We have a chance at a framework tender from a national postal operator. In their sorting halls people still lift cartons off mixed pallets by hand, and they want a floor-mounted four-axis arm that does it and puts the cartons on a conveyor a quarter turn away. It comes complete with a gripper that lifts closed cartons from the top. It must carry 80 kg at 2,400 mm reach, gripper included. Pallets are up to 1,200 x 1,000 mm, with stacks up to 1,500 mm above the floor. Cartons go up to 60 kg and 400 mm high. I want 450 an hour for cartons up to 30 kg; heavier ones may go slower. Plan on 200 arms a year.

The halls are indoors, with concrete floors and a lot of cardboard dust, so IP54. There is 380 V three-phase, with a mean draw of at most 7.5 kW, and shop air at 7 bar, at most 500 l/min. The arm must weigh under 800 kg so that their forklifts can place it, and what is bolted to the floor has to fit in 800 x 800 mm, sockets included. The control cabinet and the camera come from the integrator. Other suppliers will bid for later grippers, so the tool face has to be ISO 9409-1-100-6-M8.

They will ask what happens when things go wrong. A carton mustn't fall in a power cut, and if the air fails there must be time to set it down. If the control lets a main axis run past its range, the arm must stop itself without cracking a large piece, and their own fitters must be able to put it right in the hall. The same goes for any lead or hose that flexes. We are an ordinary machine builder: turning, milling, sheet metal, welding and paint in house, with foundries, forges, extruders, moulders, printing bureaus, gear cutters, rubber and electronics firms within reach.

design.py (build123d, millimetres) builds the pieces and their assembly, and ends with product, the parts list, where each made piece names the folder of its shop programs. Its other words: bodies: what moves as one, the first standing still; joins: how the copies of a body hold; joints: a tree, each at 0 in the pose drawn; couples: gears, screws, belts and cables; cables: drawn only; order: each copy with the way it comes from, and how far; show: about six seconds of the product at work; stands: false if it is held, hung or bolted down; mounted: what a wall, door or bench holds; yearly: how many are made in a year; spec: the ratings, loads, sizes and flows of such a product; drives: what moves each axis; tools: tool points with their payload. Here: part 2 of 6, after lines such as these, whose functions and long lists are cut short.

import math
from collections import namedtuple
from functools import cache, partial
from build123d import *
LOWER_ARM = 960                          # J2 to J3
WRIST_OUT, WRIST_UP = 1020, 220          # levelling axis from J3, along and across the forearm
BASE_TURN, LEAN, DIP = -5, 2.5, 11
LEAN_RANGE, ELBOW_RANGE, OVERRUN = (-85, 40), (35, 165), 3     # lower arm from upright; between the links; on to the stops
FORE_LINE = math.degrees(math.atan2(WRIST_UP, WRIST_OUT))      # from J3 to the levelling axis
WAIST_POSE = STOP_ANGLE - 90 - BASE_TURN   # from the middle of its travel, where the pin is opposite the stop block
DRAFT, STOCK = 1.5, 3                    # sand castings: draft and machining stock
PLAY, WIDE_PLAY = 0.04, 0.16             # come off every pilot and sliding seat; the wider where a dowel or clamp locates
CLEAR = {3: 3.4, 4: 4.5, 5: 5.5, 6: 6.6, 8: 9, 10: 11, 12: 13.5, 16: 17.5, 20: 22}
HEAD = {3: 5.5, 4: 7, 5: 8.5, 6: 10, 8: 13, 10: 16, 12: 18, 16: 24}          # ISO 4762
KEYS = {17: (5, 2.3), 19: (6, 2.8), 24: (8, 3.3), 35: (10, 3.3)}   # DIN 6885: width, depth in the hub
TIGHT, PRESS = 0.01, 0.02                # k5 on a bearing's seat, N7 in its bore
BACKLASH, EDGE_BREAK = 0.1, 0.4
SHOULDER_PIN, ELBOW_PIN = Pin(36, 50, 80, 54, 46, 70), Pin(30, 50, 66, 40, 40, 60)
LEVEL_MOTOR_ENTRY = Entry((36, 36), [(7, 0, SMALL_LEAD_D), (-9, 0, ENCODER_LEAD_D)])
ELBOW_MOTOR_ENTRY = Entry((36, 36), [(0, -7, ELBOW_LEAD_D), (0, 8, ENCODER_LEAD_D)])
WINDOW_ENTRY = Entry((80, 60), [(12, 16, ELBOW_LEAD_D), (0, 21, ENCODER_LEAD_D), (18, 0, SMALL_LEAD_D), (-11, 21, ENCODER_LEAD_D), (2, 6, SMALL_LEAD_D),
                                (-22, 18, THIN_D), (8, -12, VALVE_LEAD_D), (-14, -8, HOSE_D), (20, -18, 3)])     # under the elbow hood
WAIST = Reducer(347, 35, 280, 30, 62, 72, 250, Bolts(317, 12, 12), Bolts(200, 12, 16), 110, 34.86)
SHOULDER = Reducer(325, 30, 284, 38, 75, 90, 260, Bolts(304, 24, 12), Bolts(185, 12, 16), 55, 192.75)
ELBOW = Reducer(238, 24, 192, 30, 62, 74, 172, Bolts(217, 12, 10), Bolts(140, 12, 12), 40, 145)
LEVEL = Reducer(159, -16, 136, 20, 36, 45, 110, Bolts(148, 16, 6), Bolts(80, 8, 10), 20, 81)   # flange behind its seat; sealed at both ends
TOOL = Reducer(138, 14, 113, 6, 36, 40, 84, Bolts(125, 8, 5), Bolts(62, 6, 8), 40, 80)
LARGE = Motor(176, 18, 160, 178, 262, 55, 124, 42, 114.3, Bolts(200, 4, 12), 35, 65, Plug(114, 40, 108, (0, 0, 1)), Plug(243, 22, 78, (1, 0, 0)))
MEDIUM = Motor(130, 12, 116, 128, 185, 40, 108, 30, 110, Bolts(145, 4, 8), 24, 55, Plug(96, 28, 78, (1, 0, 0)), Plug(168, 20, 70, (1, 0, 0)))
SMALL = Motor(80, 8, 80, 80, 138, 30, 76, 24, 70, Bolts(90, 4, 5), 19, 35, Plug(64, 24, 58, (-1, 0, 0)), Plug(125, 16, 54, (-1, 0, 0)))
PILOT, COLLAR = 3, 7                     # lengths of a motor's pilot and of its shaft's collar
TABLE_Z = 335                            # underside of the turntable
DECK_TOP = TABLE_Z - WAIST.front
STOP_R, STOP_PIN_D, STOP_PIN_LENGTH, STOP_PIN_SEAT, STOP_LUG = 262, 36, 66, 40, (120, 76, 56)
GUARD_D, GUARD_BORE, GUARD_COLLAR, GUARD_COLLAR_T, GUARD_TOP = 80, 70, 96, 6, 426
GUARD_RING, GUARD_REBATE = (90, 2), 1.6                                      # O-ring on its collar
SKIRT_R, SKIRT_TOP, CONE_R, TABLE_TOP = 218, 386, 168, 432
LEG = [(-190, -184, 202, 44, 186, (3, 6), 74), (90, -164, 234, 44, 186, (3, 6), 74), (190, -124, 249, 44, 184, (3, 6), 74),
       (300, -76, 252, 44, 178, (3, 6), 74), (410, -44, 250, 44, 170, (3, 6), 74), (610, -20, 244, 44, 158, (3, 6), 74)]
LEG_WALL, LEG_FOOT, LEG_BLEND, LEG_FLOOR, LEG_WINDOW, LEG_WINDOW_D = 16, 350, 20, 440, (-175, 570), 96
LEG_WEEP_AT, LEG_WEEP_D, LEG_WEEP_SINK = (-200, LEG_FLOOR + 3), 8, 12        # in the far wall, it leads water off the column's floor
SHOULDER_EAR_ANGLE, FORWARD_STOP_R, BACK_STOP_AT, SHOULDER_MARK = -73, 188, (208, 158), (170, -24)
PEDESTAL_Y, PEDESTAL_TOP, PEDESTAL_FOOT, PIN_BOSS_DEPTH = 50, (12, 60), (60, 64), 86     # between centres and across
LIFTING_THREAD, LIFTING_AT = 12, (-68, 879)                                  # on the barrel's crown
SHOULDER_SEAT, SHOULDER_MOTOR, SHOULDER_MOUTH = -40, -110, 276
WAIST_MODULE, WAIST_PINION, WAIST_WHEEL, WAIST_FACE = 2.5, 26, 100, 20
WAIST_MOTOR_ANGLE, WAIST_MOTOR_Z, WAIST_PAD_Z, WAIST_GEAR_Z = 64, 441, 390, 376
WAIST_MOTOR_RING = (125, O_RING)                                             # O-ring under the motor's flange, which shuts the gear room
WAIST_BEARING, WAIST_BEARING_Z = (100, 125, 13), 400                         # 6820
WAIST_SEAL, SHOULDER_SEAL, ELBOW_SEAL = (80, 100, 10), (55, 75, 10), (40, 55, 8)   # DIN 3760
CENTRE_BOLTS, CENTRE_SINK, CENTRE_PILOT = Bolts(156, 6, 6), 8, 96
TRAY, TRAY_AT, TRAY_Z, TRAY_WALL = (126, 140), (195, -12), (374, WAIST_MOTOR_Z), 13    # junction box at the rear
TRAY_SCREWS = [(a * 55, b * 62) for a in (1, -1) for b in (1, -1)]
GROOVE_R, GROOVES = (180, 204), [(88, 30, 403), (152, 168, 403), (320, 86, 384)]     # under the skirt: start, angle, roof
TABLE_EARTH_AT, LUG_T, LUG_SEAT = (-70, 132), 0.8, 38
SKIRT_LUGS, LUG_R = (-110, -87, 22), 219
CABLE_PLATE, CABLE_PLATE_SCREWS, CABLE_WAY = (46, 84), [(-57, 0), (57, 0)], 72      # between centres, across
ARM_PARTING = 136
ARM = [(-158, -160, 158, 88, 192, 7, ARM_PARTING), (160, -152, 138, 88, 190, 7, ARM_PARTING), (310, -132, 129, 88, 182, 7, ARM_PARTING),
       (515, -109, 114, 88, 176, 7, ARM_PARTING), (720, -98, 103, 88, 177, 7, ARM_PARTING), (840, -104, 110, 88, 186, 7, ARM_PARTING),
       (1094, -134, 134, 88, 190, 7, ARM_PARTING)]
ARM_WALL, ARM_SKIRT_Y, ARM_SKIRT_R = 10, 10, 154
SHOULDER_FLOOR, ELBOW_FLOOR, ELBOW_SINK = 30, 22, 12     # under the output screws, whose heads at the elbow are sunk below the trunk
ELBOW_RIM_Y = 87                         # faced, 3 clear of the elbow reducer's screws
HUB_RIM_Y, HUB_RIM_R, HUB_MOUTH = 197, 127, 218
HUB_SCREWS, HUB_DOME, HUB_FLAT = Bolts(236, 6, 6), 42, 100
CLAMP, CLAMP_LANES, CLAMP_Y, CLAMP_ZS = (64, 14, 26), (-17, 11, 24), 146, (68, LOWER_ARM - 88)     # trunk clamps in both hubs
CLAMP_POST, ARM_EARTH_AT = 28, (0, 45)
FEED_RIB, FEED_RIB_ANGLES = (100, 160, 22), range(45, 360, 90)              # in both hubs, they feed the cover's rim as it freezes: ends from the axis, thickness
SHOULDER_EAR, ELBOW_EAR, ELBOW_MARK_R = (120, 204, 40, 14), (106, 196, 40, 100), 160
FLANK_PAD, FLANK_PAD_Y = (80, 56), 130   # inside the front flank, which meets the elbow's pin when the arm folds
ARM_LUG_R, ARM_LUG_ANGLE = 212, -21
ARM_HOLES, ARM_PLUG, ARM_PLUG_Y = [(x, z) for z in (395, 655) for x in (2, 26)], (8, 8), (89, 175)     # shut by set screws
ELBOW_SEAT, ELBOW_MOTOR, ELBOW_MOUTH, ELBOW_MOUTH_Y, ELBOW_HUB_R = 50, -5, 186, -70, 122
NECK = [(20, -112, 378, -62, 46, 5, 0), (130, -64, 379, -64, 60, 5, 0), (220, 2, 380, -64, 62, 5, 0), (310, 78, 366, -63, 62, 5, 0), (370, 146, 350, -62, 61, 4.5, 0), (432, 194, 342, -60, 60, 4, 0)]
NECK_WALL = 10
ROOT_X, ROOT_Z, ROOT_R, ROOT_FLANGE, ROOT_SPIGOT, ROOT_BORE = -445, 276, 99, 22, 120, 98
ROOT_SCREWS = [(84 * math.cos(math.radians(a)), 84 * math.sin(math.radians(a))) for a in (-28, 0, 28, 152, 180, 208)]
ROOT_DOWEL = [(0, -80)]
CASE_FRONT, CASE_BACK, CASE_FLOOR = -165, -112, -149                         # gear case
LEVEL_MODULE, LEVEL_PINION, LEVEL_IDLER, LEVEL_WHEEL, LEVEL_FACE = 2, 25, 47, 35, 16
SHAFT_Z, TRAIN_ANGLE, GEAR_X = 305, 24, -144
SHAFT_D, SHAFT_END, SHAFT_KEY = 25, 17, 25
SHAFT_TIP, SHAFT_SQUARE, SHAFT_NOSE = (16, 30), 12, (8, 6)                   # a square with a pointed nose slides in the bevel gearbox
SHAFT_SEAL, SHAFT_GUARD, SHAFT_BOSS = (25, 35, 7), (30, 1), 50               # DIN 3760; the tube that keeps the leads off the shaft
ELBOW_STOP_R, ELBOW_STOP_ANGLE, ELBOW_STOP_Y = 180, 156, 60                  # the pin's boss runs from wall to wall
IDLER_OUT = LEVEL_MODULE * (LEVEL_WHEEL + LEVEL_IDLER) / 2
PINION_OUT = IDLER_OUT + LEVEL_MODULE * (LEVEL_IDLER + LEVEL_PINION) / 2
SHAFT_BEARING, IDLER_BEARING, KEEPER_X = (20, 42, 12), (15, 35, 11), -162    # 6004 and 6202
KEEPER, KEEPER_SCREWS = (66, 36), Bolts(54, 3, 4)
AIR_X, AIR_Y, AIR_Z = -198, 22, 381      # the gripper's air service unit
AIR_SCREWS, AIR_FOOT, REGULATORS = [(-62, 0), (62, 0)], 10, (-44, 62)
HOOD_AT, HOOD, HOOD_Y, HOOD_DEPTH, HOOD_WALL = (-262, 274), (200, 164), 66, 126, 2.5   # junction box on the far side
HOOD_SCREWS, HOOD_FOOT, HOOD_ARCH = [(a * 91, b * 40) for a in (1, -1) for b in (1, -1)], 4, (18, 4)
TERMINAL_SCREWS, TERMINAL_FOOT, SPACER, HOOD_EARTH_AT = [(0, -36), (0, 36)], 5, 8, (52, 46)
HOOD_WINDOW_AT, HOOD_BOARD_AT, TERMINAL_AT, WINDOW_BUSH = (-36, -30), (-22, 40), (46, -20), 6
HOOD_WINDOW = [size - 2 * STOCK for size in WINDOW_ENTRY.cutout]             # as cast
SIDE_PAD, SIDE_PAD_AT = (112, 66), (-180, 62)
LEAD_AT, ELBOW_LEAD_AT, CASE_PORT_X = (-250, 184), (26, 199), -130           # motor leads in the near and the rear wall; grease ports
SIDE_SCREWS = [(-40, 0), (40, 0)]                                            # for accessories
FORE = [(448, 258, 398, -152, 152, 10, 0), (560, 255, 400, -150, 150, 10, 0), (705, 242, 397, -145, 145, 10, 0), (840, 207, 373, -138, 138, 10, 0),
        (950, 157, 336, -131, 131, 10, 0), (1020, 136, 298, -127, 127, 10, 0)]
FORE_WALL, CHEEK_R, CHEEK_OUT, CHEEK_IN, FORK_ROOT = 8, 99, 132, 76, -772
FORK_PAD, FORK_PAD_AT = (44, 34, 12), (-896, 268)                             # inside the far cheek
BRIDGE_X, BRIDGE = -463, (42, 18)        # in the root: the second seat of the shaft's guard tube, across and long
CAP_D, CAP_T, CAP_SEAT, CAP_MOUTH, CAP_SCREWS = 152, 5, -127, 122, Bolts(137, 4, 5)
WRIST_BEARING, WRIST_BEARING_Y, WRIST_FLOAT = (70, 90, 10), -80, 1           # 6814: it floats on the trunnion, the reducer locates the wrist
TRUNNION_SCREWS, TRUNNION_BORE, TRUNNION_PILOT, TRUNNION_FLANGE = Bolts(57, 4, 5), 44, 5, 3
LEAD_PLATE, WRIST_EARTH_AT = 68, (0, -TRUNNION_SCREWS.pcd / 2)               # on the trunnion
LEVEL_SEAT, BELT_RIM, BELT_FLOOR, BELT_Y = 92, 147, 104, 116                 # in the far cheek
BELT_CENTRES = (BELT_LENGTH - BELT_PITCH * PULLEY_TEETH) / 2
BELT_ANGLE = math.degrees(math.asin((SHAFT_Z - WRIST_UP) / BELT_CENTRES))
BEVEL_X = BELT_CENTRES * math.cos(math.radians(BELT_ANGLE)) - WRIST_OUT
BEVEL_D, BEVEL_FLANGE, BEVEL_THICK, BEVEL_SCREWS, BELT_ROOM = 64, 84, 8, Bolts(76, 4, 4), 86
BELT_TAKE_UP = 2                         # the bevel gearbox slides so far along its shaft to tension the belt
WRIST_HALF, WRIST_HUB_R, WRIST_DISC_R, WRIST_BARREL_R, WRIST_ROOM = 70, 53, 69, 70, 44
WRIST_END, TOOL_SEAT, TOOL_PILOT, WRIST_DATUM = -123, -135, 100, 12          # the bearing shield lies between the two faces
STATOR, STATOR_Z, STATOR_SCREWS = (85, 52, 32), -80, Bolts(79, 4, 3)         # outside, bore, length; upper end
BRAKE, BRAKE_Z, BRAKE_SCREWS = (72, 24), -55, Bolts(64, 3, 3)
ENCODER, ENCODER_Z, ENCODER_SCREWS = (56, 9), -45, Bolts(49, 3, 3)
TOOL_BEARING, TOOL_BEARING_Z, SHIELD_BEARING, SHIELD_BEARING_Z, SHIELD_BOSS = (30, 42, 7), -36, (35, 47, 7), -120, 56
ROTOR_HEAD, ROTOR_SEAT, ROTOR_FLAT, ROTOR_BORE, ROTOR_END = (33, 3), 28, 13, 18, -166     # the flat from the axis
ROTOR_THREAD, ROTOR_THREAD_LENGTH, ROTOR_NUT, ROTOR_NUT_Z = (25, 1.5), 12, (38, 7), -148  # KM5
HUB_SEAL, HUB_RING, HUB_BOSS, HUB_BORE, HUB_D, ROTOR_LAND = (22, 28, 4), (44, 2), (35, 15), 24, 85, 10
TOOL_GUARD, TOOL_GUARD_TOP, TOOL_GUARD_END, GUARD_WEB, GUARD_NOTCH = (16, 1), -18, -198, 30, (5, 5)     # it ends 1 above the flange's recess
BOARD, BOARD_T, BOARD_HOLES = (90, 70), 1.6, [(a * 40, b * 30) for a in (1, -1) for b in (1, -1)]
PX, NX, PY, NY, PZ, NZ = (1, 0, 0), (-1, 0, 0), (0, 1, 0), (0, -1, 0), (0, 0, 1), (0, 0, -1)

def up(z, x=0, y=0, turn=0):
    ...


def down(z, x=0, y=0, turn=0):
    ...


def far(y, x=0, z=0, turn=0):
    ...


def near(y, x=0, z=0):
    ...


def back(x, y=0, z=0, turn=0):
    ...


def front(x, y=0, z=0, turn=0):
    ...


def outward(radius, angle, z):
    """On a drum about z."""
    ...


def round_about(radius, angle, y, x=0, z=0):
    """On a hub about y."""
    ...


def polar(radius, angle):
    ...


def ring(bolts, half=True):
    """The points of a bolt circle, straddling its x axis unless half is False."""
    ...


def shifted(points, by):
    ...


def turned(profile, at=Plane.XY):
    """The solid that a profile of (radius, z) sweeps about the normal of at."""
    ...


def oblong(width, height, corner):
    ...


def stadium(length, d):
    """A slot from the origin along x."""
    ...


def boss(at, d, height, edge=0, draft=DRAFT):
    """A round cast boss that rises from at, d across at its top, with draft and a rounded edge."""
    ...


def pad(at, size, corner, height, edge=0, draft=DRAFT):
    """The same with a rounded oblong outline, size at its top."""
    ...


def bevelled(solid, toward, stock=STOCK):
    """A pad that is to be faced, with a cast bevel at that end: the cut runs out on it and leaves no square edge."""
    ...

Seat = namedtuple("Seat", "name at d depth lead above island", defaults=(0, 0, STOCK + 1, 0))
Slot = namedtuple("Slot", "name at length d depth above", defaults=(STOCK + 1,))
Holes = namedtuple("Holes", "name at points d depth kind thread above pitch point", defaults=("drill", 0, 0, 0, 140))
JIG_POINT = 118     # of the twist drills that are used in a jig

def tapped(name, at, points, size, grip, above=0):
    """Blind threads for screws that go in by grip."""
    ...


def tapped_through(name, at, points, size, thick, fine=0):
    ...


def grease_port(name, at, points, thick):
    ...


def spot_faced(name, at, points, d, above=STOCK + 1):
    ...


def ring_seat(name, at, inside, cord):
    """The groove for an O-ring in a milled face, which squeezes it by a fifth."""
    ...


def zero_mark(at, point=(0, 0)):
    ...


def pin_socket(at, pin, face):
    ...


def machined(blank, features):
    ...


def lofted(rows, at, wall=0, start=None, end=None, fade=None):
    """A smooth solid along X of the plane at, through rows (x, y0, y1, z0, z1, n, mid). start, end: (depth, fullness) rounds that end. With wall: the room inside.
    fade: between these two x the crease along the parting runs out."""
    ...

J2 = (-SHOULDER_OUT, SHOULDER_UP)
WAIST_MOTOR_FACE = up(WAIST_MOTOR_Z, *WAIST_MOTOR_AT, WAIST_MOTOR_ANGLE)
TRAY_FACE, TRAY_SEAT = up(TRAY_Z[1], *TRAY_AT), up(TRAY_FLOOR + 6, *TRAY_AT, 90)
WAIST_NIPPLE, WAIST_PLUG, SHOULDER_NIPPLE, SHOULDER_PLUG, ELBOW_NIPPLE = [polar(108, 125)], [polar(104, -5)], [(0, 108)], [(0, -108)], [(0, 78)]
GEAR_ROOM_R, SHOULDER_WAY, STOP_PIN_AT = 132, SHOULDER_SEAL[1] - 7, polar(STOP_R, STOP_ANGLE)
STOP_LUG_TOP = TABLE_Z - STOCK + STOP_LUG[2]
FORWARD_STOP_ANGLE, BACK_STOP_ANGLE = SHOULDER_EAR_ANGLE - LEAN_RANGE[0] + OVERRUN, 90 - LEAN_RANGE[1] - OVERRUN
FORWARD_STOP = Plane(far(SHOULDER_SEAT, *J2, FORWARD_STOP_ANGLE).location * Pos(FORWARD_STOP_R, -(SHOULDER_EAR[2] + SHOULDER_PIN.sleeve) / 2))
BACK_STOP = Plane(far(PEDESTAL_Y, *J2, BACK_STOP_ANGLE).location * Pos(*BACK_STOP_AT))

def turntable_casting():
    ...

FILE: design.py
def turntable_features():
    under, top = down(TABLE_Z, turn=WAIST_MOTOR_ANGLE), up(TABLE_TOP)
    seat, web = far(SHOULDER_SEAT, *J2), near(SHOULDER_MOTOR, *J2)
    bearing_top, (x, y) = WAIST_BEARING_Z + WAIST_BEARING[2], TRAY_SCREWS[0]
    rim = [((x, y), 180, 2 * x), ((-x, y), 270, 2 * y), ((-x, -y), 0, 2 * x), ((x, -y), 90, 2 * y)]
    return [
        Holes("holes in the skirt lugs", up(TABLE_Z + 41), [polar(LUG_R + 3, a) for a in SKIRT_LUGS], 8.5, 46, above=1),
        zero_mark(outward(SKIRT_R + 1, BASE_TURN + WAIST_POSE, TABLE_Z + 5)),
        Holes("weep hole", far(-LEG[0][3], *LEG_WEEP_AT), [(0, 0)], LEG_WEEP_D, LEG_WALL + 4, "sink", LEG_WEEP_SINK, point=JIG_POINT),
        # Waist
        Seat("face for the waist reducer", under, 2 * GROOVE_R[0] + 4),
        Seat("pilot of the stop pin", down(TABLE_Z - STOCK, *STOP_PIN_AT), STOP_PIN_D, STOP_PIN_SEAT + STOCK, 1, 0),
        Seat("pilot of the waist reducer", under, WAIST.body, WAIST.back + 2, 1, 0),
        Seat("seat of the centre gear's bearing", down(WAIST_BEARING_Z), WAIST_BEARING[1] - PRESS, WAIST_BEARING[2], 1, 0),
        Seat("relief for its inner ring", down(bearing_top), WAIST_BEARING[1] - 8, 2, 0, 0),
        Seat("seat of the guard tube's seal", down(bearing_top + 2), WAIST_SEAL[1], WAIST_SEAL[2], 1, 0),
        Seat("room for the guard tube's end", down(bearing_top + 2 + WAIST_SEAL[2]), GUARD_D + 4, 3, 0, 0),
        tapped("waist reducer", under, ring(WAIST.case_bolts), 12, 20),
        # Top of the disc
        Seat("face for the waist motor", WAIST_MOTOR_FACE, LARGE.flange + 78),
        *(Slot("rim of the junction box", up(TRAY_Z[1], *shifted([start], TRAY_AT)[0], turn), length, 22, 0) for start, turn, length in rim),
        Seat("seat of the earth lug", up(TABLE_TOP, *TABLE_EARTH_AT), LUG_SEAT),
        Seat("pilot of the waist motor", WAIST_MOTOR_FACE, LARGE.pilot, PILOT + 1, 1, 0),
        ring_seat("groove of the waist motor's O-ring", WAIST_MOTOR_FACE, *WAIST_MOTOR_RING),
        spot_faced("seat of the stop pin's screw", up(STOP_LUG_TOP - 2), [STOP_PIN_AT], HEAD[10] + 4),
        Holes("hole of the stop pin's screw", down(TABLE_Z + STOP_PIN_SEAT), [(STOP_PIN_AT[0], -STOP_PIN_AT[1])], CLEAR[10], STOP_LUG_TOP + 1 - TABLE_Z - STOP_PIN_SEAT),
        tapped("waist motor", WAIST_MOTOR_FACE, ring(LARGE.bolts), 12, 17),
        spot_faced("posts of the board", TRAY_SEAT, BOARD_HOLES, 14),
        tapped("board", TRAY_SEAT, BOARD_HOLES, 3, 6.5),
        tapped("junction lid", TRAY_FACE, TRAY_SCREWS, 5, 8),
        tapped("earth screw", top, [TABLE_EARTH_AT], 6, 9),
        tapped("cable plate", top.offset(STOCK), CABLE_PLATE_SCREWS, 5, 10),
        spot_faced("waist grease inlet and vent", top, WAIST_NIPPLE + WAIST_PLUG, 18),
        grease_port("waist grease inlet and vent", top, WAIST_NIPPLE + WAIST_PLUG, TABLE_TOP - WAIST_BEARING_Z),
        # Shoulder
        Seat("face for the shoulder reducer", seat, SHOULDER.flange + 20),
        Seat("pilot of the shoulder reducer", seat, SHOULDER.body, SHOULDER.back + 2, 1, 0),
        tapped("shoulder reducer", seat, ring(SHOULDER.case_bolts), 12, 20),
        *pin_socket(FORWARD_STOP, SHOULDER_PIN, SHOULDER_PIN.boss + 4),
        *pin_socket(BACK_STOP, SHOULDER_PIN, PEDESTAL_TOP[1] + 2 * PEDESTAL_TOP[0] + 6),
        zero_mark(far(SHOULDER_SEAT, *J2, FORWARD_STOP_ANGLE), SHOULDER_MARK),
        tapped("lifting thread", up(LIFTING_AT[1], J2[0], LIFTING_AT[0]), [(0, 0)], LIFTING_THREAD, 20)._replace(point=JIG_POINT),
        Seat("face for the shoulder motor", web, 240),
        Seat("pilot of the shoulder motor", web, LARGE.pilot, PILOT + 1, 1, 0),
        Seat("seat of the input seal", web.offset(-PILOT - 1), SHOULDER_SEAL[1], SHOULDER_SEAL[2] + 4, 1, 0),
        Seat("way for the input gear", web.offset(-PILOT - SHOULDER_SEAL[2] - 5), SHOULDER_WAY, 17, 0, 0),
        tapped("shoulder motor", web, ring(LARGE.bolts), 12, 17),
        grease_port("shoulder grease inlet and drain", web, SHOULDER_NIPPLE + SHOULDER_PLUG, 34),
    ]


@cache
def make_turntable():
    return machined(turntable_casting(), turntable_features())


# ---------------------------------------------------------------- Lower arm
ARM_LINE = Plane((0, 0, 0), (0, 0, 1), (0, 1, 0))
ARM_ENDS = dict(start=(-ARM[0][0], 6), end=(ARM[-1][0] - LOWER_ARM, 6))
SHOULDER_FACE, ELBOW_FACE = SHOULDER_SEAT + SHOULDER.front, ELBOW_SEAT + ELBOW.front      # where the outputs bear
# Where the elbow's pin lies, seen from the arm, when the joint has overrun its range: folded against the flank, stretched against the ear
FOLDED_ANGLE, ELBOW_EAR_ANGLE = (ELBOW_STOP_ANGLE + 90 + FORE_LINE - between - way * OVERRUN for between, way in zip(ELBOW_RANGE, (-1, 1)))
ELBOW_EAR_OUT = (ELBOW_PIN.sleeve + ELBOW_EAR[2]) / 2
CLAMP_FACES, ARM_EARTH_FACE = [far(CLAMP_Y, 0, z) for z in CLAMP_ZS], far(SHOULDER_FACE + SHOULDER_FLOOR, ARM_EARTH_AT[0], -ARM_EARTH_AT[1])
mark_angle = lambda turn, point: turn - math.degrees(math.atan2(point[1], point[0]))


def ear(size, z, turn, out):
    """A lug beside the line that leaves the joint at z at that angle, drafted both ways from the parting."""
    start, end, thick, face = size
    ends = [(face, 0), (ARM_PARTING, ARM_PARTING - face), (ARM_PARTING + 8, ARM_PARTING - face - 24)]
    grown = lambda g: oblong(end - start + 2 * g, thick + 2 * g, 8 + g).outer_wire()
    lug = Solid.make_loft([grown(rise * math.tan(math.radians(1.1))).moved(Pos(0, 0, y)) for y, rise in ends], True)
    rims = lug.edges().group_by(Axis.Z)
    return far(0, 0, z, turn).location * Pos((start + end) / 2, out) * lug.fillet(3, [*rims[0], *rims[-1]])


def ears():
    return [ear(SHOULDER_EAR, 0, SHOULDER_EAR_ANGLE, 0), ear(ELBOW_EAR, LOWER_ARM, ELBOW_EAR_ANGLE, ELBOW_EAR_OUT)]


def feed_rib(z, turn):
    """It stands from wall to wall in the hub at z."""
    start, end, thick = FEED_RIB
    return far(ARM[0][3], 0, z, turn).location * Pos((start + end) / 2, 0) * Solid.extrude(oblong(end - start, thick, 5), (0, 0, HUB_RIM_Y - ARM[0][3]))


@cache
def lower_arm_outside():
    with BuildPart() as arm:
        add(lofted(ARM, ARM_LINE, **ARM_ENDS))
        # Skirt over the shoulder reducer, faired into the near side, and the lug above it
        add(bevelled(boss(near(ARM_PARTING - 10), 2 * ARM_SKIRT_R, ARM_PARTING - 10 - ARM_SKIRT_Y + STOCK, 0, 1.1), NY))
        add(Solid.make_loft([Wire(Edge.make_ellipse(high, wide, Plane(centre, (0, 0, 1), (0, -1, 0)))) for centre, wide, high in (((-8, 102, 125), 116, 172), ((0, 46, 72), 80, 58))]))
        add(pad(Plane(near(100).location * Rot(0, 0, -ARM_LUG_ANGLE) * Pos(0, ARM_LUG_R)), (74, 50), 10, 52, 6, 5))
        add(bevelled(boss(near(ARM_PARTING - 10, 0, LOWER_ARM), ELBOW.body + 44, ARM_PARTING - 10 - ELBOW_RIM_Y + STOCK), NY))
        add(ears())
        for z in (0, LOWER_ARM):
            add(bevelled(boss(far(ARM_PARTING + 10, 0, z), 2 * HUB_RIM_R, HUB_RIM_Y + STOCK - ARM_PARTING - 10), PY))
        # Wells for the two reducers
        add(boss(far(ARM_SKIRT_Y - 4), SHOULDER.body + 8, SHOULDER_FACE - 8 - ARM_SKIRT_Y + 4, 4, 2), mode=Mode.SUBTRACT)
        add(boss(far(SHOULDER_FACE - 9), SHOULDER.out - 8, 9 - STOCK, 0, 10), mode=Mode.SUBTRACT)
        add(boss(far(80, 0, LOWER_ARM), ELBOW.body + 10, ELBOW_FACE - 8 - 80, 3, 2), mode=Mode.SUBTRACT)
        add(boss(far(ELBOW_FACE - 9, 0, LOWER_ARM), ELBOW.out - 8, 9 - STOCK, 0, 10), mode=Mode.SUBTRACT)
    return arm.part


@cache
def lower_arm_room():
    with BuildPart() as room:
        add(lofted(ARM, ARM_LINE, ARM_WALL, **ARM_ENDS))
        add(boss(far(80, 0, LOWER_ARM), ELBOW.body + 36, ELBOW_FACE + ELBOW_FLOOR + 2 - 80, 12), mode=Mode.SUBTRACT)
        add([feed_rib(z, turn) for z in (0, LOWER_ARM) for turn in FEED_RIB_ANGLES], mode=Mode.SUBTRACT)
        add(boss(near(HUB_RIM_Y + STOCK + 1), HUB_MOUTH, HUB_RIM_Y + STOCK - 1 - SHOULDER_FACE - SHOULDER_FLOOR, 0, 0.6))
        add(boss(near(HUB_RIM_Y + STOCK + 1, 0, LOWER_ARM), HUB_MOUTH, 40, 0, 0.6))
        add(boss(far(SHOULDER_FACE, 0, CLAMP_ZS[0]), CLAMP_POST, CLAMP_Y + STOCK - SHOULDER_FACE), mode=Mode.SUBTRACT)
        # The ears run on through the wall, and the flank is thick behind the elbow's pin
        x, z = polar(ELBOW_STOP_R, FOLDED_ANGLE)
        add([*ears(), pad(near(FLANK_PAD_Y, x + ELBOW_PIN.sleeve / 2, LOWER_ARM + z), (FLANK_PAD[1], FLANK_PAD[0]), 14, FLANK_PAD_Y - ELBOW_RIM_Y)], mode=Mode.SUBTRACT)
        for z in (0, LOWER_ARM):    # the rims stay thick for their screws
            add(turned([(HUB_MOUTH / 2 + 4, 0), (HUB_MOUTH / 2 + 4, 30), (HUB_RIM_R - 2, 30), (HUB_RIM_R - 2, 0)], far(HUB_RIM_Y - 22, 0, z)), mode=Mode.SUBTRACT)
    return room.part


@cache
def lower_arm_casting():
    return lower_arm_outside() - lower_arm_room()


def lower_arm_features():
    features = [
        Seat("edge of the skirt", near(ARM_SKIRT_Y), 2 * ARM_SKIRT_R + 10),
        Seat("rim toward the elbow reducer", near(ELBOW_RIM_Y, 0, LOWER_ARM), ELBOW.flange + 18),
        tapped_through("clamping holes, near wall", near(ARM[0][3]), ARM_HOLES, ARM_PLUG[0], ARM_WALL + 1)._replace(above=1),
        tapped_through("clamping holes, far wall", far(ARM[2][4]), [(x, -z) for x, z in ARM_HOLES], ARM_PLUG[0], ARM_WALL + 7),
        Seat("post of the trunk clamp", CLAMP_FACES[0], CLAMP_POST + 6),
        Slot("seat of the trunk clamp", far(CLAMP_Y, -CLAMP[0] / 2 + 3, CLAMP_ZS[1]), CLAMP[0] - 6, CLAMP[1] + 3, 0),
        *(tapped("trunk clamp", face, [(0, 0)], 6, 9) for face in CLAMP_FACES),
        Seat("seat of the earth lug", ARM_EARTH_FACE, LUG_SEAT),
        tapped("earth screw", ARM_EARTH_FACE, [(0, 0)], 6, 9),
        zero_mark(round_about(ARM_SKIRT_R, mark_angle(FORWARD_STOP_ANGLE, SHOULDER_MARK), ARM_SKIRT_Y + 8)),
        zero_mark(Plane(far(ELBOW_EAR[3], 0, LOWER_ARM, ELBOW_EAR_ANGLE).location * Pos(ELBOW_MARK_R, ELBOW_EAR_OUT) * Rot(180, 0, 0))),
    ]
    for joint, z, reducer, face, floor, sink in (("shoulder", 0, SHOULDER, SHOULDER_FACE, SHOULDER_FLOOR, 0), ("elbow", LOWER_ARM, ELBOW, ELBOW_FACE, ELBOW_FLOOR, ELBOW_SINK)):
        bolts, rim = reducer.out_bolts, far(HUB_RIM_Y, 0, z)
        features += [
            Seat(f"rim at the {joint}", rim, 2 * HUB_RIM_R + 10),
            tapped(f"hub cover at the {joint}", rim, ring(HUB_SCREWS), 6, 9),
            spot_faced(f"screw seats at the {joint}", far(face + floor - sink, 0, z), ring(bolts), HEAD[bolts.size] + 2, sink + STOCK + 1),
            Seat(f"pilot of the {joint} output", near(face - 8, 0, z), reducer.out, 8, 1, 1),
            Holes(f"output screw holes at the {joint}", near(face, 0, z), ring(bolts), CLEAR[bolts.size], floor - sink + 3),
            grease_port(f"grease outlet at the {joint}", near(face, 0, z), [(0, 0)], floor + 2),     # a drain hose takes the plug's place while greasing
        ]
    return features


@cache
def make_lower_arm():
    return machined(lower_arm_casting(), lower_arm_features())


# ---------------------------------------------------------------- Elbow housing
FORWARD = Plane((0, 0, 0), (-1, 0, 0), (0, 1, 0))
TRAIN = lambda out: (-polar(out, TRAIN_ANGLE)[0], SHAFT_Z - polar(out, TRAIN_ANGLE)[1])
SHAFT_AT, IDLER_AT, PINION_AT = TRAIN(0), TRAIN(IDLER_OUT), TRAIN(PINION_OUT)
CASE_OUTLINE = [(0, 382), (-42, 381), (-88, 338), (-204, 308), (-204, 182), (0, 178), (62, 180), (62, 380)]
CASE_LID = [*CASE_OUTLINE[:5], (-96, 181), (62, 240), CASE_OUTLINE[-1]]
CASE_SCREWS = [(50, 366), (-34, 369), (-108, 320), (-190, 294), (-190, 196), (-100, 200), (-20, 236), (50, 252)]
GEAR_ROOMS = [(SHAFT_AT, 92), (IDLER_AT, 104), (PINION_AT, 78)]
ELBOW_STOP_FACE, ELBOW_LEAD_FACE = far(ELBOW_STOP_Y, *polar(ELBOW_STOP_R, ELBOW_STOP_ANGLE)), back(CASE_BACK, *ELBOW_LEAD_AT)
CASE_INLET, CASE_OUTLET = far(CASE_OUTLINE[-1][0], CASE_PORT_X, SHAFT_Z), down(CASE_OUTLINE[4][1] - 1, CASE_PORT_X, PINION_AT[0])
SEAL_X, GUARD_X = KEEPER_X - 2 * SHAFT_BEARING[2], KEEPER_X - 2 * SHAFT_BEARING[2] - SHAFT_SEAL[2] - 1
HOOD_FACE, AIR_FACE = far(HOOD_Y, *HOOD_AT), up(AIR_Z, AIR_X, AIR_Y)
WINDOW_FACE, WINDOW_SPAN = Plane(HOOD_FACE.location * Pos(*HOOD_WINDOW_AT)), WINDOW_ENTRY.cutout[0] - WINDOW_ENTRY.cutout[1]


def rounded_outline(corners, radius):
    face = Face(Wire.make_polygon(corners))
    bent = [v for k, v in enumerate(corners) if abs((Vector(corners[k - 1]) - Vector(v)).get_angle(Vector(corners[(k + 1) % len(corners)]) - Vector(v))) < 170]
    return face.fillet_2d(radius, [v for v in face.vertices() if any(math.dist((v.X, v.Y), b) < 0.01 for b in bent)])


def prism(at, corners, radius, length):
    """An outline with rounded corners, drawn along the normal of at."""
    return at.location * Solid.extrude(rounded_outline(corners, radius), (0, 0, length))


def drafted(at, face, length):
    """A face drawn along the normal of at, widening by the draft."""
    low = face.outer_wire()
    return at.location * Solid.make_loft([low, low.offset_2d(abs(length) * math.tan(math.radians(1.1))).moved(Pos(0, 0, length))], True)


def hood_outline():
    """The junction box seen from the far side, upside down: its top arches toward the forearm."""
    x, y = HOOD[0] / 2, HOOD[1] / 2
    with BuildSketch(mode=Mode.PRIVATE) as outline:
        with BuildLine():
            Polyline((x, -y), (x, y), (-x, y), (-x, HOOD_ARCH[0] - y))
            ThreePointArc((-x, HOOD_ARCH[0] - y), (0, HOOD_ARCH[1] - y), (x, -y))
        make_face()
        fillet(outline.vertices(), 14)
    return outline.face()


def scoop(grow=0):
    """The hollow in the near shoulder of the neck."""
    return pad(Plane(near(-120, -300, 374).location * Rot(0, 0, 3) * Rot(180, 0, 0)), (186 + 2 * grow, 160 + 2 * grow), 66 + grow, 89 + grow, 14 + grow, 6)


def elbow_motor_well():
    return boss(far(ELBOW_MOUTH_Y - 10), ELBOW_MOUTH - 3, ELBOW_MOTOR - STOCK - ELBOW_MOUTH_Y + 10, 3)


@cache
def elbow_outside():
    with BuildPart() as housing:
        add(lofted(NECK, FORWARD))
        for side in (near, far):    # the step behind the gear case
            step = [(x, z if side is near else -z) for x, z in ((CASE_BACK + STOCK, 168), (40, 100), (40, 460), (CASE_BACK + STOCK, 460))]
            add(drafted(side(-0.01), rounded_outline(step, 30), 100), mode=Mode.SUBTRACT)
        add(scoop(), mode=Mode.SUBTRACT)
        # Hub of J3, flange for the forearm, gear case
        add(bevelled(turned([(0, ELBOW_MOUTH_Y), (102, ELBOW_MOUTH_Y), (107, ELBOW_MOUTH_Y + 4), (ELBOW_HUB_R + 1, 0), (ELBOW_HUB_R, ELBOW_SEAT + STOCK), (0, ELBOW_SEAT + STOCK)], far(0)), PY))
        add(turned([(0, -8), (ROOT_SPIGOT / 2 + STOCK, -8), (ROOT_SPIGOT / 2 + STOCK, -STOCK), (ROOT_R, -STOCK), (ROOT_R, ROOT_FLANGE - 2), (ROOT_R - 2, ROOT_FLANGE), (0, ROOT_FLANGE)], back(ROOT_X, 0, ROOT_Z)))
        wedge = [(CASE_FRONT - STOCK, -210), (CASE_BACK + STOCK + 1, -210), (CASE_BACK + STOCK + 1, 70), (CASE_FRONT - STOCK - 2, 70), (CASE_FRONT - STOCK - 4, 0)]
        add(bevelled(prism(back(CASE_FRONT - 10), CASE_OUTLINE, 20, 80) & Solid.extrude(Face(Wire.make_polygon(wedge)), (0, 0, 400)), PX, STOCK + 1))
        # Pads for the junction box, the air unit, accessories and the stop pin
        add(drafted(HOOD_FACE.offset(STOCK), hood_outline(), 10 - HOOD_Y - STOCK))
        add(pad(up(AIR_Z + STOCK - 30, AIR_X, AIR_Y), (150, 44), 14, 30))
        add(pad(near(-40, *SIDE_PAD_AT), SIDE_PAD, 8, 36, 4, 6))
        add(boss(ELBOW_STOP_FACE.offset(-12), ELBOW_PIN.boss - 8, 12 + STOCK))
        # Wells for motor, reducer and gears
        add(elbow_motor_well(), mode=Mode.SUBTRACT)
        add(boss(near(ELBOW_SEAT + 20), ELBOW.body - 2 * STOCK - 2, ELBOW.back + 22 - STOCK, 2), mode=Mode.SUBTRACT)
        add([boss(front(CASE_BACK + 12, *at), d, CASE_BACK + 12 - CASE_FLOOR - STOCK) for at, d in GEAR_ROOMS], mode=Mode.SUBTRACT)
    return housing.part


@cache
def elbow_room():
    with BuildPart() as room:
        add(lofted(NECK, FORWARD, NECK_WALL).split(Plane.YZ.offset(ROOT_X + 20)).split(Plane.YZ.offset(-44), Keep.BOTTOM))
        add(scoop(NECK_WALL), mode=Mode.SUBTRACT)
        # It leaves the hub, the back of the gear case, and walls round the gears, the shaft's bearings, the stop pin and the screws of the air unit
        add(turned([(0, -80), (ELBOW_MOUTH / 2 + 12, -80), (ELBOW_MOUTH / 2 + 12, 10), (ELBOW_HUB_R + 2, 18), (ELBOW_HUB_R + 2, 80), (0, 80)], far(0)), mode=Mode.SUBTRACT)
        add(prism(near(80), [(CASE_BACK - 18, 164), (60, 78), (60, 460), (CASE_BACK - 18, 460)], 30, 160), mode=Mode.SUBTRACT)
        add([boss(front(CASE_BACK, *at), d + 20, CASE_BACK - CASE_FRONT + 10, 6) for at, d in GEAR_ROOMS[:2]], mode=Mode.SUBTRACT)
        add(boss(front(CASE_FRONT, *SHAFT_AT), SHAFT_BEARING[1] + 16, SHAFT_BOSS, 4), mode=Mode.SUBTRACT)
        add(boss(ELBOW_STOP_FACE.offset(-2 * ELBOW_STOP_Y - 4), ELBOW_PIN.boss, 2 * ELBOW_STOP_Y + 4, 0, 0.1), mode=Mode.SUBTRACT)
        add(pad(down(AIR_Z, AIR_X, AIR_Y + 10), (146, 50), 14, 24), mode=Mode.SUBTRACT)
        add(boss(back(ROOT_X - 12, 0, ROOT_Z), ROOT_BORE - 2, 38, 4))
        add(pad(Plane(WINDOW_FACE.offset(10).location * Rot(180, 0, 0)), HOOD_WINDOW, HOOD_WINDOW[1] / 2 - 1, 50))
    return room.part


@cache
def elbow_casting():
    return elbow_outside() - elbow_room()

def elbow_features():
    seat, web, root, rim = far(ELBOW_SEAT), near(ELBOW_MOTOR), front(ROOT_X, 0, ROOT_Z), back(CASE_BACK)
    keeper, floor = back(KEEPER_X, *SHAFT_AT), back(CASE_FLOOR)
    return [
        Seat("face for the elbow reducer", seat, 2 * ELBOW_HUB_R + 8, above=16),
        Seat("pilot of the elbow reducer", seat, ELBOW.body, ELBOW.back + 2, 1, 0),
        Seat("way for the input gear", seat.offset(-ELBOW.back - 2), ELBOW_SEAL[0] + 6, ELBOW_SEAT - ELBOW.back - ELBOW_MOTOR + STOCK, 0.5, 0),
        tapped("elbow reducer", seat, ring(ELBOW.case_bolts), 10, 21),
        Seat("face for the junction box", HOOD_FACE, 260),
        Slot("way for the leads", Plane(WINDOW_FACE.location * Pos(-WINDOW_SPAN / 2, 0)), WINDOW_SPAN, WINDOW_ENTRY.cutout[1], 22, 0),
        tapped("junction cover", HOOD_FACE, HOOD_SCREWS, 5, 9),
        tapped("board", HOOD_FACE, shifted(BOARD_HOLES, HOOD_BOARD_AT), 3, 6.5),
        tapped("terminal block", HOOD_FACE, shifted(TERMINAL_SCREWS, TERMINAL_AT), 4, 7),
        tapped_through("earth screw", HOOD_FACE, [HOOD_EARTH_AT], 6, 15),
        Seat("face for the elbow motor", web, 174),
        Seat("pilot of the elbow motor", web, MEDIUM.pilot, PILOT + 1, 1, 0),
        Seat("seat of the input seal", web.offset(-PILOT - 1), ELBOW_SEAL[1], ELBOW_SEAL[2] + 3, 1, 0),
        tapped("elbow motor", web, ring(MEDIUM.bolts), 8, 13),
        grease_port("elbow grease inlet", web, ELBOW_NIPPLE, 23),
        Seat("way for the levelling motor's leads", near(NECK[2][3], *LEAD_AT), LEVEL_MOTOR_ENTRY.cutout[0], NECK_WALL + 3, 0, 1),
        *pin_socket(ELBOW_STOP_FACE, ELBOW_PIN, ELBOW_PIN.boss - 4),
        zero_mark(round_about(ELBOW_HUB_R, mark_angle(ELBOW_EAR_ANGLE, (ELBOW_MARK_R, ELBOW_EAR_OUT)) - FORE_LINE, ELBOW_SEAT - 8)),
        tapped("accessories", near(-76, *SIDE_PAD_AT), SIDE_SCREWS, 8, 10),
        Seat("end of the spigot", root.offset(5), ROOT_SPIGOT + 12),
        Seat("root face and spigot", root.offset(5), 2 * ROOT_R + 10, 5, 1, 0, ROOT_SPIGOT - WIDE_PLAY),
        Holes("forearm screw holes", root, ROOT_SCREWS, CLEAR[12], ROOT_FLANGE + 4),
        Holes("dowel hole", root, ROOT_DOWEL, 10, 14, "ream"),
        Slot("rim of the gear case", back(CASE_BACK, 0, 290, 180 + 14), 150, 226, 0, 30),
        Seat("recess for the keeper", back(CASE_FLOOR + STOCK, *SHAFT_AT), 68, CASE_FLOOR + STOCK - KEEPER_X, 0, 0),
        Seat("seat of the shaft's bearings", keeper, SHAFT_BEARING[1], 2 * SHAFT_BEARING[2], 0.5, 0),
        Seat("seat of the shaft's seal", back(SEAL_X, *SHAFT_AT), SHAFT_SEAL[1], SEAL_X - GUARD_X, 0.5, 0),
        Seat("seat of the shaft's guard tube", back(GUARD_X, *SHAFT_AT), SHAFT_GUARD[0] + 0.1, GUARD_X - CASE_FRONT + SHAFT_BOSS + 1, 0, 0),
        Seat("face round the elbow motor's leads", ELBOW_LEAD_FACE, ELBOW_MOTOR_ENTRY.cutout[0] + 8, above=10),
        Seat("way for the elbow motor's leads", ELBOW_LEAD_FACE, ELBOW_MOTOR_ENTRY.cutout[0], 20, 0, 0),
        grease_port("gear case ports", CASE_INLET, [(0, 0)], 17),
        grease_port("gear case ports", CASE_OUTLET, [(0, 0)], 24)._replace(above=1),
        Seat("floor under the idler", back(CASE_FLOOR, *IDLER_AT), 2 * LEVEL_IDLER + 8),
        Seat("pilot of the levelling motor", back(CASE_FLOOR + STOCK, *PINION_AT), SMALL.pilot, 24, 0, 0),
        Seat("face for the levelling motor", front(CASE_FRONT, *PINION_AT), 114, above=8),
        tapped("keeper", keeper, ring(KEEPER_SCREWS), 4, 7),
        Holes("seat of the idler pin", floor, [IDLER_AT], 12, 6, "ream"),
        tapped_through("idler pin", floor.offset(-6), [IDLER_AT], 8, 17)._replace(above=6),
        tapped("levelling motor", front(CASE_FRONT, *PINION_AT), ring(SMALL.bolts), 5, 8),
        tapped("gear case lid", rim, CASE_SCREWS, 5, 9),
        Slot("pad of the air unit", up(AIR_Z, AIR_X - 60, AIR_Y), 120, 70, 0),
        tapped("air unit", AIR_FACE, AIR_SCREWS, 6, 10),
    ]


@cache
def make_elbow_housing():
    return machined(elbow_casting(), elbow_features())


# ---------------------------------------------------------------- Forearm
PIVOT, TRUNNION_WAY = (-WRIST_OUT, WRIST_UP), WRIST_BEARING[1] - 7
BELT_FACE = far(BELT_RIM, *PIVOT, BELT_ANGLE)
BELT_SCREWS = [*(polar(88, a) for a in (75, 145, 215, 285)), *((x, y) for x in (130, 260) for y in (-49, 49)), (BELT_CENTRES + 49, 0)]


def fork(grow=0):
    """The gap between the cheeks, which narrows to a round root."""
    side = [(-1200, CHEEK_IN + grow), (-915, CHEEK_IN + grow), (FORK_ROOT + grow, 40 + grow)]
    face = Face(Wire.make_polygon([*side, *((x, -y) for x, y in side[::-1])]))
    face = face.fillet_2d(44 + grow, face.vertices().group_by(Axis.X)[-1])
    return Solid.extrude(face.fillet_2d(200, [v for v in face.vertices() if abs(v.X + 915) < 0.01]), (0, 0, 500))


def belt_boss(at, d, height):
    grow = 2 * height * math.tan(math.radians(DRAFT))
    return at.location * Solid.make_loft([stadium(BELT_CENTRES, d + grow).outer_wire(), stadium(BELT_CENTRES, d).outer_wire().moved(Pos(0, 0, height))], True)


@cache
def forearm_outside():
    with BuildPart() as arm:
        rear, high, half = -FORE[0][0] - 1, FORE[0][2] + 3, FORE[0][4] + 4
        add(lofted(FORE, FORWARD))
        add(prism(up(0), [(rear, -half), (rear, half), (-1200, half), (-1200, -half)], 24, 500), mode=Mode.INTERSECT)
        add(prism(near(200), [(rear + 2, high), (-1200, high + 20), (-1200, 0), (rear + 2, 0)], 18, 400), mode=Mode.INTERSECT)
        add([boss(side(0, *PIVOT), 2 * CHEEK_R - 5, CHEEK_OUT, 10, 1.1) for side in (near, far)])
        add(bevelled(boss(front(ROOT_X + STOCK, 0, ROOT_Z), 2 * ROOT_R, 48, 14), PX))
        # Rim of the belt room on the far cheek
        add(boss(far(80, *PIVOT), 2 * CHEEK_R - 10, BELT_RIM + STOCK - 80, 0, 1.1))
        add(belt_boss(BELT_FACE.offset(-BELT_RIM), BELT_ROOM + 26, BELT_RIM + STOCK))
        add(fork(), mode=Mode.SUBTRACT)
        add(pad(near(CHEEK_IN, *FORK_PAD_AT), FORK_PAD[:2], 12, FORK_PAD[2], 3, 5))
        add(belt_boss(Plane(BELT_FACE.offset(10).location * Rot(180, 0, 0)), BELT_ROOM - 6, BELT_RIM + 10 - BELT_FLOOR - STOCK), mode=Mode.SUBTRACT)
        add(boss(near(BELT_RIM + 10, *PIVOT), LEVEL.flange - 6, BELT_RIM + 10 - LEVEL_SEAT - STOCK), mode=Mode.SUBTRACT)
        add(boss(near(LEVEL_SEAT + 10, *PIVOT), LEVEL.body - 8, 40), mode=Mode.SUBTRACT)
    return arm.part


@cache
def forearm_room():
    with BuildPart() as room:
        add(lofted(FORE, FORWARD, FORE_WALL).split(Plane.YZ.offset(-FORE[0][0] - 11), Keep.BOTTOM))
        add(fork(FORE_WALL), mode=Mode.SUBTRACT)
        add([belt_boss(BELT_FACE.offset(BELT_FLOOR - 8 - BELT_RIM), BELT_ROOM + 24, 70), boss(far(0, *PIVOT), 2 * CHEEK_R + 30, 160)], mode=Mode.SUBTRACT)
        add(boss(near(160, BEVEL_X, SHAFT_Z), BELT_ROOM + 56, 160 - BELT_FLOOR + 16, 6), mode=Mode.SUBTRACT)
        add(boss(front(ROOT_X, 0, ROOT_Z), 2 * ROOT_R - 4, 36, 6), mode=Mode.SUBTRACT)
        add(boss(near(0, *PIVOT), WRIST_BEARING[1] + 26, 94), mode=Mode.SUBTRACT)
        add(boss(far(-140, *PIVOT), CAP_D + 4, 140 + CAP_SEAT + 14), mode=Mode.SUBTRACT)
        add(boss(far(-140, *PIVOT), CAP_MOUTH - 2, 140 - 93))
        add(boss(far(-100, *PIVOT), WRIST_BEARING[1] - 14, 34))
        add(boss(front(ROOT_X + 10, 0, ROOT_Z), ROOT_BORE - 2, 48, 4))
        add(back(BRIDGE_X, *SHAFT_AT, 90).location * Solid.extrude(stadium(BRIDGE[0] / 2, BRIDGE[0]), (0, 0, -BRIDGE[1])), mode=Mode.SUBTRACT)
        add(boss(near(BELT_FLOOR + 10, BEVEL_X, SHAFT_Z), BEVEL_D - 8, 40))
    return room.part


@cache
def forearm_casting():
    return forearm_outside() - forearm_room()


def forearm_features():
    root, cap, seat, floor = back(ROOT_X, 0, ROOT_Z), near(CAP_SEAT, *PIVOT), far(LEVEL_SEAT, *PIVOT), far(BELT_FLOOR, BEVEL_X, SHAFT_Z, BELT_ANGLE)
    slide = far(BELT_FLOOR, BEVEL_X - BELT_TAKE_UP / 2, SHAFT_Z)
    return [
        Slot("rim of the belt room", BELT_FACE, BELT_CENTRES, 2 * CHEEK_R, 0),
        Seat("room for the reducer's flange", BELT_FACE, LEVEL.flange + 2, BELT_RIM - LEVEL_SEAT, 0, 0),
        Seat("pilot of the levelling reducer", seat, LEVEL.body, LEVEL_SEAT - CHEEK_IN + 1, 1, 0),
        Slot("room for the bevel gearbox", slide.offset(BELT_RIM - BELT_FLOOR), BELT_TAKE_UP, BELT_ROOM, BELT_RIM - BELT_FLOOR, 0),
        Slot("pilot of the bevel gearbox", slide, BELT_TAKE_UP, BEVEL_D, 17, 0),
        tapped_through("levelling reducer", seat, ring(LEVEL.case_bolts), 6, LEVEL_SEAT - CHEEK_IN),
        tapped("bevel gearbox", floor, ring(BEVEL_SCREWS, False), 4, 8),
        tapped("belt lid", BELT_FACE, BELT_SCREWS, 4, 8),
        Seat("seat of the cap", cap.offset(CHEEK_OUT + CAP_SEAT), CAP_D + 0.5, CHEEK_OUT + CAP_SEAT, 0, 1),
        Seat("seat of the support bearing", near(-93, *PIVOT), WRIST_BEARING[1] - PRESS, 93 + WRIST_BEARING_Y, 1, 0),
        Seat("way for the trunnion", near(WRIST_BEARING_Y, *PIVOT), TRUNNION_WAY, 1 - WRIST_BEARING_Y - CHEEK_IN, 0, 0),
        zero_mark(round_about(CHEEK_R - 1.5, 90, CHEEK_IN + 8, *PIVOT)),
        tapped("cap", cap, ring(CAP_SCREWS), 5, 8),
        Seat("root face", root, 2 * ROOT_R + 10),
        Seat("seat of the spigot", root, ROOT_SPIGOT, 6, 1, 0),
        Seat("seat of the shaft's guard tube", back(BRIDGE_X, *SHAFT_AT), SHAFT_GUARD[0] + 0.1, BRIDGE[1] + 1, 1.5, 1),
        tapped("root", root, ROOT_SCREWS, 12, 23),
        Holes("dowel hole", root, ROOT_DOWEL, 10, 14, "ream"),
    ]


@cache
def make_forearm():
    return machined(forearm_casting(), forearm_features())


# ---------------------------------------------------------------- Wrist body
LEVEL_FACE_Y, LEAD_WAY = LEVEL_SEAT - LEVEL.front, -34
ROTOR_TOP, RELIEF_Z = TOOL_BEARING_Z - TOOL_BEARING[2], TOOL_BEARING_Z + ROTOR_HEAD[1] + 1
TRUNNION_HOLES = [*ring(TRUNNION_SCREWS), WRIST_EARTH_AT]


@cache
def wrist_outside():
    with BuildPart() as body:
        rim = LEVEL_FACE_Y + 7 + STOCK
        add(turned([(0, -WRIST_HALF - STOCK), (WRIST_HUB_R - 4, -WRIST_HALF - STOCK), (WRIST_HUB_R, -WRIST_HALF + 4), (WRIST_HUB_R, 8), (WRIST_DISC_R - 5, 20), (WRIST_DISC_R, 28), (WRIST_DISC_R, rim), (0, rim)], far(0)))
        add(turned([(0, 0), (WRIST_HUB_R - 5, 0), (WRIST_HUB_R + 1, -58), (WRIST_BARREL_R - 3, -84), (WRIST_BARREL_R, -94), (WRIST_BARREL_R, WRIST_END - STOCK), (0, WRIST_END - STOCK)]))
    return body.part


@cache
def wrist_room():
    with BuildPart() as room:
        add(boss(far(-WRIST_HALF - 10), WRIST_ROOM, WRIST_HALF + 10 + 20, 8, 0.5))
        add(boss(up(RELIEF_Z), GUARD_WEB, TOOL_GUARD_TOP - RELIEF_Z, 3), mode=Mode.SUBTRACT)
        add(turned([(0, WRIST_END - 10), (STATOR[0] / 2 - STOCK, WRIST_END - 10), (STATOR[0] / 2 - STOCK, STATOR_Z - STOCK), (BRAKE[0] / 2 - 2, STATOR_Z - STOCK), (BRAKE[0] / 2 - 2, BRAKE_Z - STOCK),
                    (ENCODER[0] / 2 - 2, BRAKE_Z - STOCK), (ENCODER[0] / 2 - 2, ROTOR_TOP - STOCK), (16, ROTOR_TOP - STOCK), (16, RELIEF_Z - STOCK), (0, RELIEF_Z - STOCK)]))
        add(pad(up(STATOR_Z - 10, 0, LEAD_WAY), (18, 22), 6, 10 - STATOR_Z - 10, 0, 0.2))    # way for the motor's leads
    return room.part


@cache
def wrist_casting():
    return wrist_outside() - wrist_room()


def wrist_features():
    face, side, seat = far(LEVEL_FACE_Y + 7), near(-WRIST_HALF), down(WRIST_END)
    return [
        Seat("rim toward the reducer", face, LEVEL.body + 6, above=20),
        Seat("pilot of the levelling output", face, LEVEL.out, 7, 1, 0),
        tapped("levelling output", far(LEVEL_FACE_Y), ring(LEVEL.out_bolts), LEVEL.out_bolts.size, 18),
        Holes("datum bore", far(LEVEL_FACE_Y), [(0, 0)], WRIST_DATUM, 30, "ream"),
        Seat("near face", side, 2 * WRIST_HUB_R + 4),
        Seat("pilot of the trunnion", side, WRIST_BEARING[0], TRUNNION_PILOT, 0.5, 0),
        tapped("trunnion", side.offset(-TRUNNION_PILOT), TRUNNION_HOLES, 5, 9),
        Seat("face for the bearing shield", seat, 2 * WRIST_BARREL_R + 6),
        Seat("pilot of the bearing shield", seat, TOOL_PILOT, TOOL.back + 1, 1, 0),
        Seat("seat of the stator", seat.offset(-TOOL.back - 1), STATOR[0], STATOR_Z - WRIST_END - TOOL.back - 1, 1, 0),
        Seat("room for the brake", down(STATOR_Z), BRAKE[0] + 1, BRAKE_Z - STATOR_Z, 0, 0),
        Seat("room for the encoder", down(BRAKE_Z), ENCODER[0] + 1, ROTOR_TOP - BRAKE_Z, 0, 0),
        Seat("seat of the rotor's bearing", down(ROTOR_TOP), TOOL_BEARING[1], TOOL_BEARING[2], 0.5, 0),
        Seat("relief for its inner ring", down(TOOL_BEARING_Z), TOOL_BEARING[1] - 4, RELIEF_Z - TOOL_BEARING_Z, 0, 0),
        Seat("pilot of the guard tube", down(RELIEF_Z), TOOL_GUARD[0] + 0.1, TOOL_GUARD_TOP - RELIEF_Z + 1, 0.5, 0),
        tapped("tool reducer", seat, ring(TOOL.case_bolts), 5, 14),
        tapped("brake", down(BRAKE_Z, turn=90), ring(BRAKE_SCREWS, False), 3, 6),
        tapped("encoder", down(ROTOR_TOP, turn=90), ring(ENCODER_SCREWS, False), 3, 8),
        tapped("stator", down(STATOR_Z), ring(STATOR_SCREWS), 3, 8),
        zero_mark(round_about(WRIST_DISC_R, 90, LEVEL_FACE_Y - 1)),
        zero_mark(outward(WRIST_BARREL_R, 0, WRIST_END + 6)),
    ]


@cache
def make_wrist_body():
    return machined(wrist_casting(), wrist_features())


# ---------------------------------------------------------------- Turned pieces and gears but for the last two
Turned = namedtuple("Turned", "outside inside")
Gear = namedtuple("Gear", "blank module teeth start face bore")


def stepped(z, steps, lead=0.5, way=1):
    """A profile from z through steps of (diameter, length), chamfered where a corner stands out, tapered into a fit. A bore has way -1."""
    points = []
    for k, (d, length) in enumerate(steps):
        r, proud = d / 2, [j not in range(len(steps)) or way * (d - steps[j][0]) > 2 * lead for j in (k - 1, k + 1)]
        taper = 1 if k + 1 < len(steps) and abs(d - steps[k + 1][0]) < 0.1 else 0
        points += [(r - way * lead, z), (r, z + lead)] if proud[0] else [(r, z)]
        z += length
        points += [(r, z - lead), (r - way * lead, z)] if proud[1] else [(r, z - taper)]
    return points


def bore(z, steps, lead=0.5):
    return stepped(z, steps, lead, -1)


def revolved(piece):
    core = piece.inside or [(0, piece.outside[0][1]), (0, piece.outside[-1][1])]
    with BuildPart(mode=Mode.PRIVATE) as part:
        with BuildSketch(Plane.XZ):
            Polygon(*piece.outside, *core[::-1], align=None)
        revolve(axis=Axis.Z)
    return part.part


def tip(module, teeth):
    return module * (teeth + 2)


def tooth_gap(module, teeth):
    """The gap after the tooth on the x axis, as a 20 degree hob leaves it: involute flanks, root radius 0.38 module."""
    pitch, slope, corner = module * teeth / 2, math.radians(20), 0.38 * module
    half, sunk = math.pi * module / 4 + BACKLASH / 2, 1.25 * module - corner
    land = half - sunk * math.tan(slope) - corner / math.cos(slope)
    base = pitch * math.cos(slope)
    involute = lambda r: math.tan(math.acos(base / r)) - math.acos(base / r)

    def root(angle):
        along = -sunk * math.tan(angle) - corner * math.sin(angle)
        x, y = pitch - sunk - corner * math.cos(angle), -along
        return polar(math.hypot(x, y), math.degrees(math.atan2(y, x) + (land - sunk * math.tan(angle)) / pitch))

    foot = [root(math.radians(a)) for a in (0, 45, 70)]
    low, high = math.hypot(*foot[2]), pitch + module + 0.1
    flank = [foot[2], *(polar(r, math.degrees(half / pitch + involute(r) - involute(pitch))) for r in ((low + high) / 2, high))]
    mirror = lambda points: [(x, -y) for x, y in points]
    edges = [Edge.make_three_point_arc(*points) for points in (foot, flank, mirror(foot), mirror(flank))]
    edges += [Edge.make_three_point_arc(p, (math.hypot(*p), 0), *mirror([p])) for p in (foot[0], flank[2])]
    return Face(Wire(edges)).rotate(Axis.Z, 180 / teeth)


def keyway(shaft, z, length):
    """The room for a DIN 6885 key in a hub, on the x axis."""
    width, depth = KEYS[shaft]
    return Solid.make_box(shaft / 2 + depth, width, length, Plane((0, -width / 2, z)))


def toothed(gear):
    gap = Solid.extrude(tooth_gap(gear.module, gear.teeth).moved(Pos(0, 0, gear.start)), (0, 0, gear.face))
    with BuildPart(mode=Mode.PRIVATE) as part:
        add(revolved(gear.blank))
        add([gap.rotate(Axis.Z, 360 * k / gear.teeth) for k in range(gear.teeth)], mode=Mode.SUBTRACT)
        if gear.bore:
            add(keyway(gear.bore, 0, gear.start + gear.face), mode=Mode.SUBTRACT)
    return part.part


def keyed_gear(module, teeth, shaft, hub, face):
    """A gear behind a hub of (diameter, length) steps, keyed to its shaft."""
    start = sum(length for _, length in hub)
    return Gear(Turned(stepped(0, [*hub, (tip(module, teeth), face)]), bore(0, [(shaft, start + face)])), module, teeth, start, face, shaft)


STOP_PIN = Turned(stepped(0, [(STOP_PIN_D - PLAY, STOP_PIN_LENGTH + STOP_PIN_SEAT)], 1), None)
GUARD_LENGTH = GUARD_TOP - DECK_TOP + GUARD_COLLAR_T
WAIST_GUARD = Turned([*stepped(0, [(GUARD_COLLAR - WIDE_PLAY, GUARD_COLLAR_T - GUARD_REBATE), (GUARD_RING[0], GUARD_REBATE), (GUARD_D, GUARD_TOP - DECK_TOP)])[:-2],
                      (GUARD_D / 2, GUARD_LENGTH - 3), (GUARD_D / 2 - 1, GUARD_LENGTH)], bore(0, [(GUARD_BORE, GUARD_LENGTH)], 1.5))
CENTRE_HUB = WAIST_BEARING_Z - WAIST_GEAR_Z
CENTRE_GEAR = Gear(Turned(stepped(0, [(tip(WAIST_MODULE, WAIST_WHEEL), WAIST_FACE), (WAIST_BEARING[0] + 6, CENTRE_HUB - WAIST_FACE), (WAIST_BEARING[0] + TIGHT, WAIST_BEARING[2])]),
                          bore(0, [(CENTRE_PILOT, 5), (GUARD_D + 4, CENTRE_HUB + WAIST_BEARING[2] - 5)])), WAIST_MODULE, WAIST_WHEEL, 0, WAIST_FACE, 0)
WAIST_DRIVER = keyed_gear(WAIST_MODULE, WAIST_PINION, LARGE.shaft, [(54, 35)], WAIST_FACE + 4)
LEVEL_DRIVER = keyed_gear(LEVEL_MODULE, LEVEL_PINION, SMALL.shaft, [(32, GEAR_X - 1 - CASE_FRONT - COLLAR)], LEVEL_FACE + 2)
LEVEL_DRIVEN = keyed_gear(LEVEL_MODULE, LEVEL_WHEEL, SHAFT_END, [(26, 2), (32, GEAR_X - KEEPER_X - 2)], LEVEL_FACE)
IDLER = Gear(Turned(stepped(0, [(tip(LEVEL_MODULE, LEVEL_IDLER), LEVEL_FACE)]), bore(0, [(IDLER_BEARING[1] - 5, 2), (IDLER_BEARING[1] - PRESS, LEVEL_FACE - 2)])), LEVEL_MODULE, LEVEL_IDLER, 0, LEVEL_FACE, 0)
IDLER_SEAT = GEAR_X + 2 - CASE_FLOOR
IDLER_PIN = Turned(stepped(-5, [(12 - 0.02, 5), (20, IDLER_SEAT), (IDLER_BEARING[0] - TIGHT, IDLER_BEARING[2] - 0.2)], 0.3), bore(-5, [(8.5, 5 + IDLER_SEAT + IDLER_BEARING[2] - 0.2)], 0.3))
SHAFT_FRONT, SHAFT_REAR = round(BEVEL_X) + 12, GEAR_X + LEVEL_FACE - 0.5
LEVEL_SHAFT = Turned([(SHAFT_NOSE[0] / 2, SHAFT_FRONT), (SHAFT_TIP[0] / 2, SHAFT_FRONT + SHAFT_NOSE[1]), (SHAFT_TIP[0] / 2, SHAFT_FRONT + SHAFT_TIP[1]), (SHAFT_D / 2 - 1.5, SHAFT_FRONT + SHAFT_TIP[1]),
                      (SHAFT_D / 2, SHAFT_FRONT + SHAFT_TIP[1] + 4),
                      *stepped(SEAL_X - 10, [(SHAFT_D, 10), (SHAFT_BEARING[0] + TIGHT, 2 * SHAFT_BEARING[2] - 0.5), (SHAFT_END - 0.02, SHAFT_REAR - KEEPER_X + 0.5)])[2:]], None)
GUARD_FRONT = round(BEVEL_X) + BEVEL_D // 2 + 3
TRUNNION_LENGTH = TRUNNION_PILOT - WRIST_HALF - WRIST_BEARING_Y + WRIST_BEARING[2] + WRIST_FLOAT + TRUNNION_FLANGE
TRUNNION_SPIGOT = TRUNNION_PILOT + 4
TRUNNION = Turned(stepped(0, [(WRIST_BEARING[0] - 2 * PLAY, TRUNNION_SPIGOT), (WRIST_BEARING[0] - PRESS, TRUNNION_LENGTH - TRUNNION_SPIGOT - TRUNNION_FLANGE), (WRIST_BEARING[0] + 6, TRUNNION_FLANGE)]),
                  bore(0, [(TRUNNION_BORE, TRUNNION_LENGTH)], 1))
ROTOR_SHOULDER, ROTOR_FOOT = ROTOR_END + ROTOR_LAND + ROTOR_THREAD_LENGTH, STATOR_Z - STATOR[2]
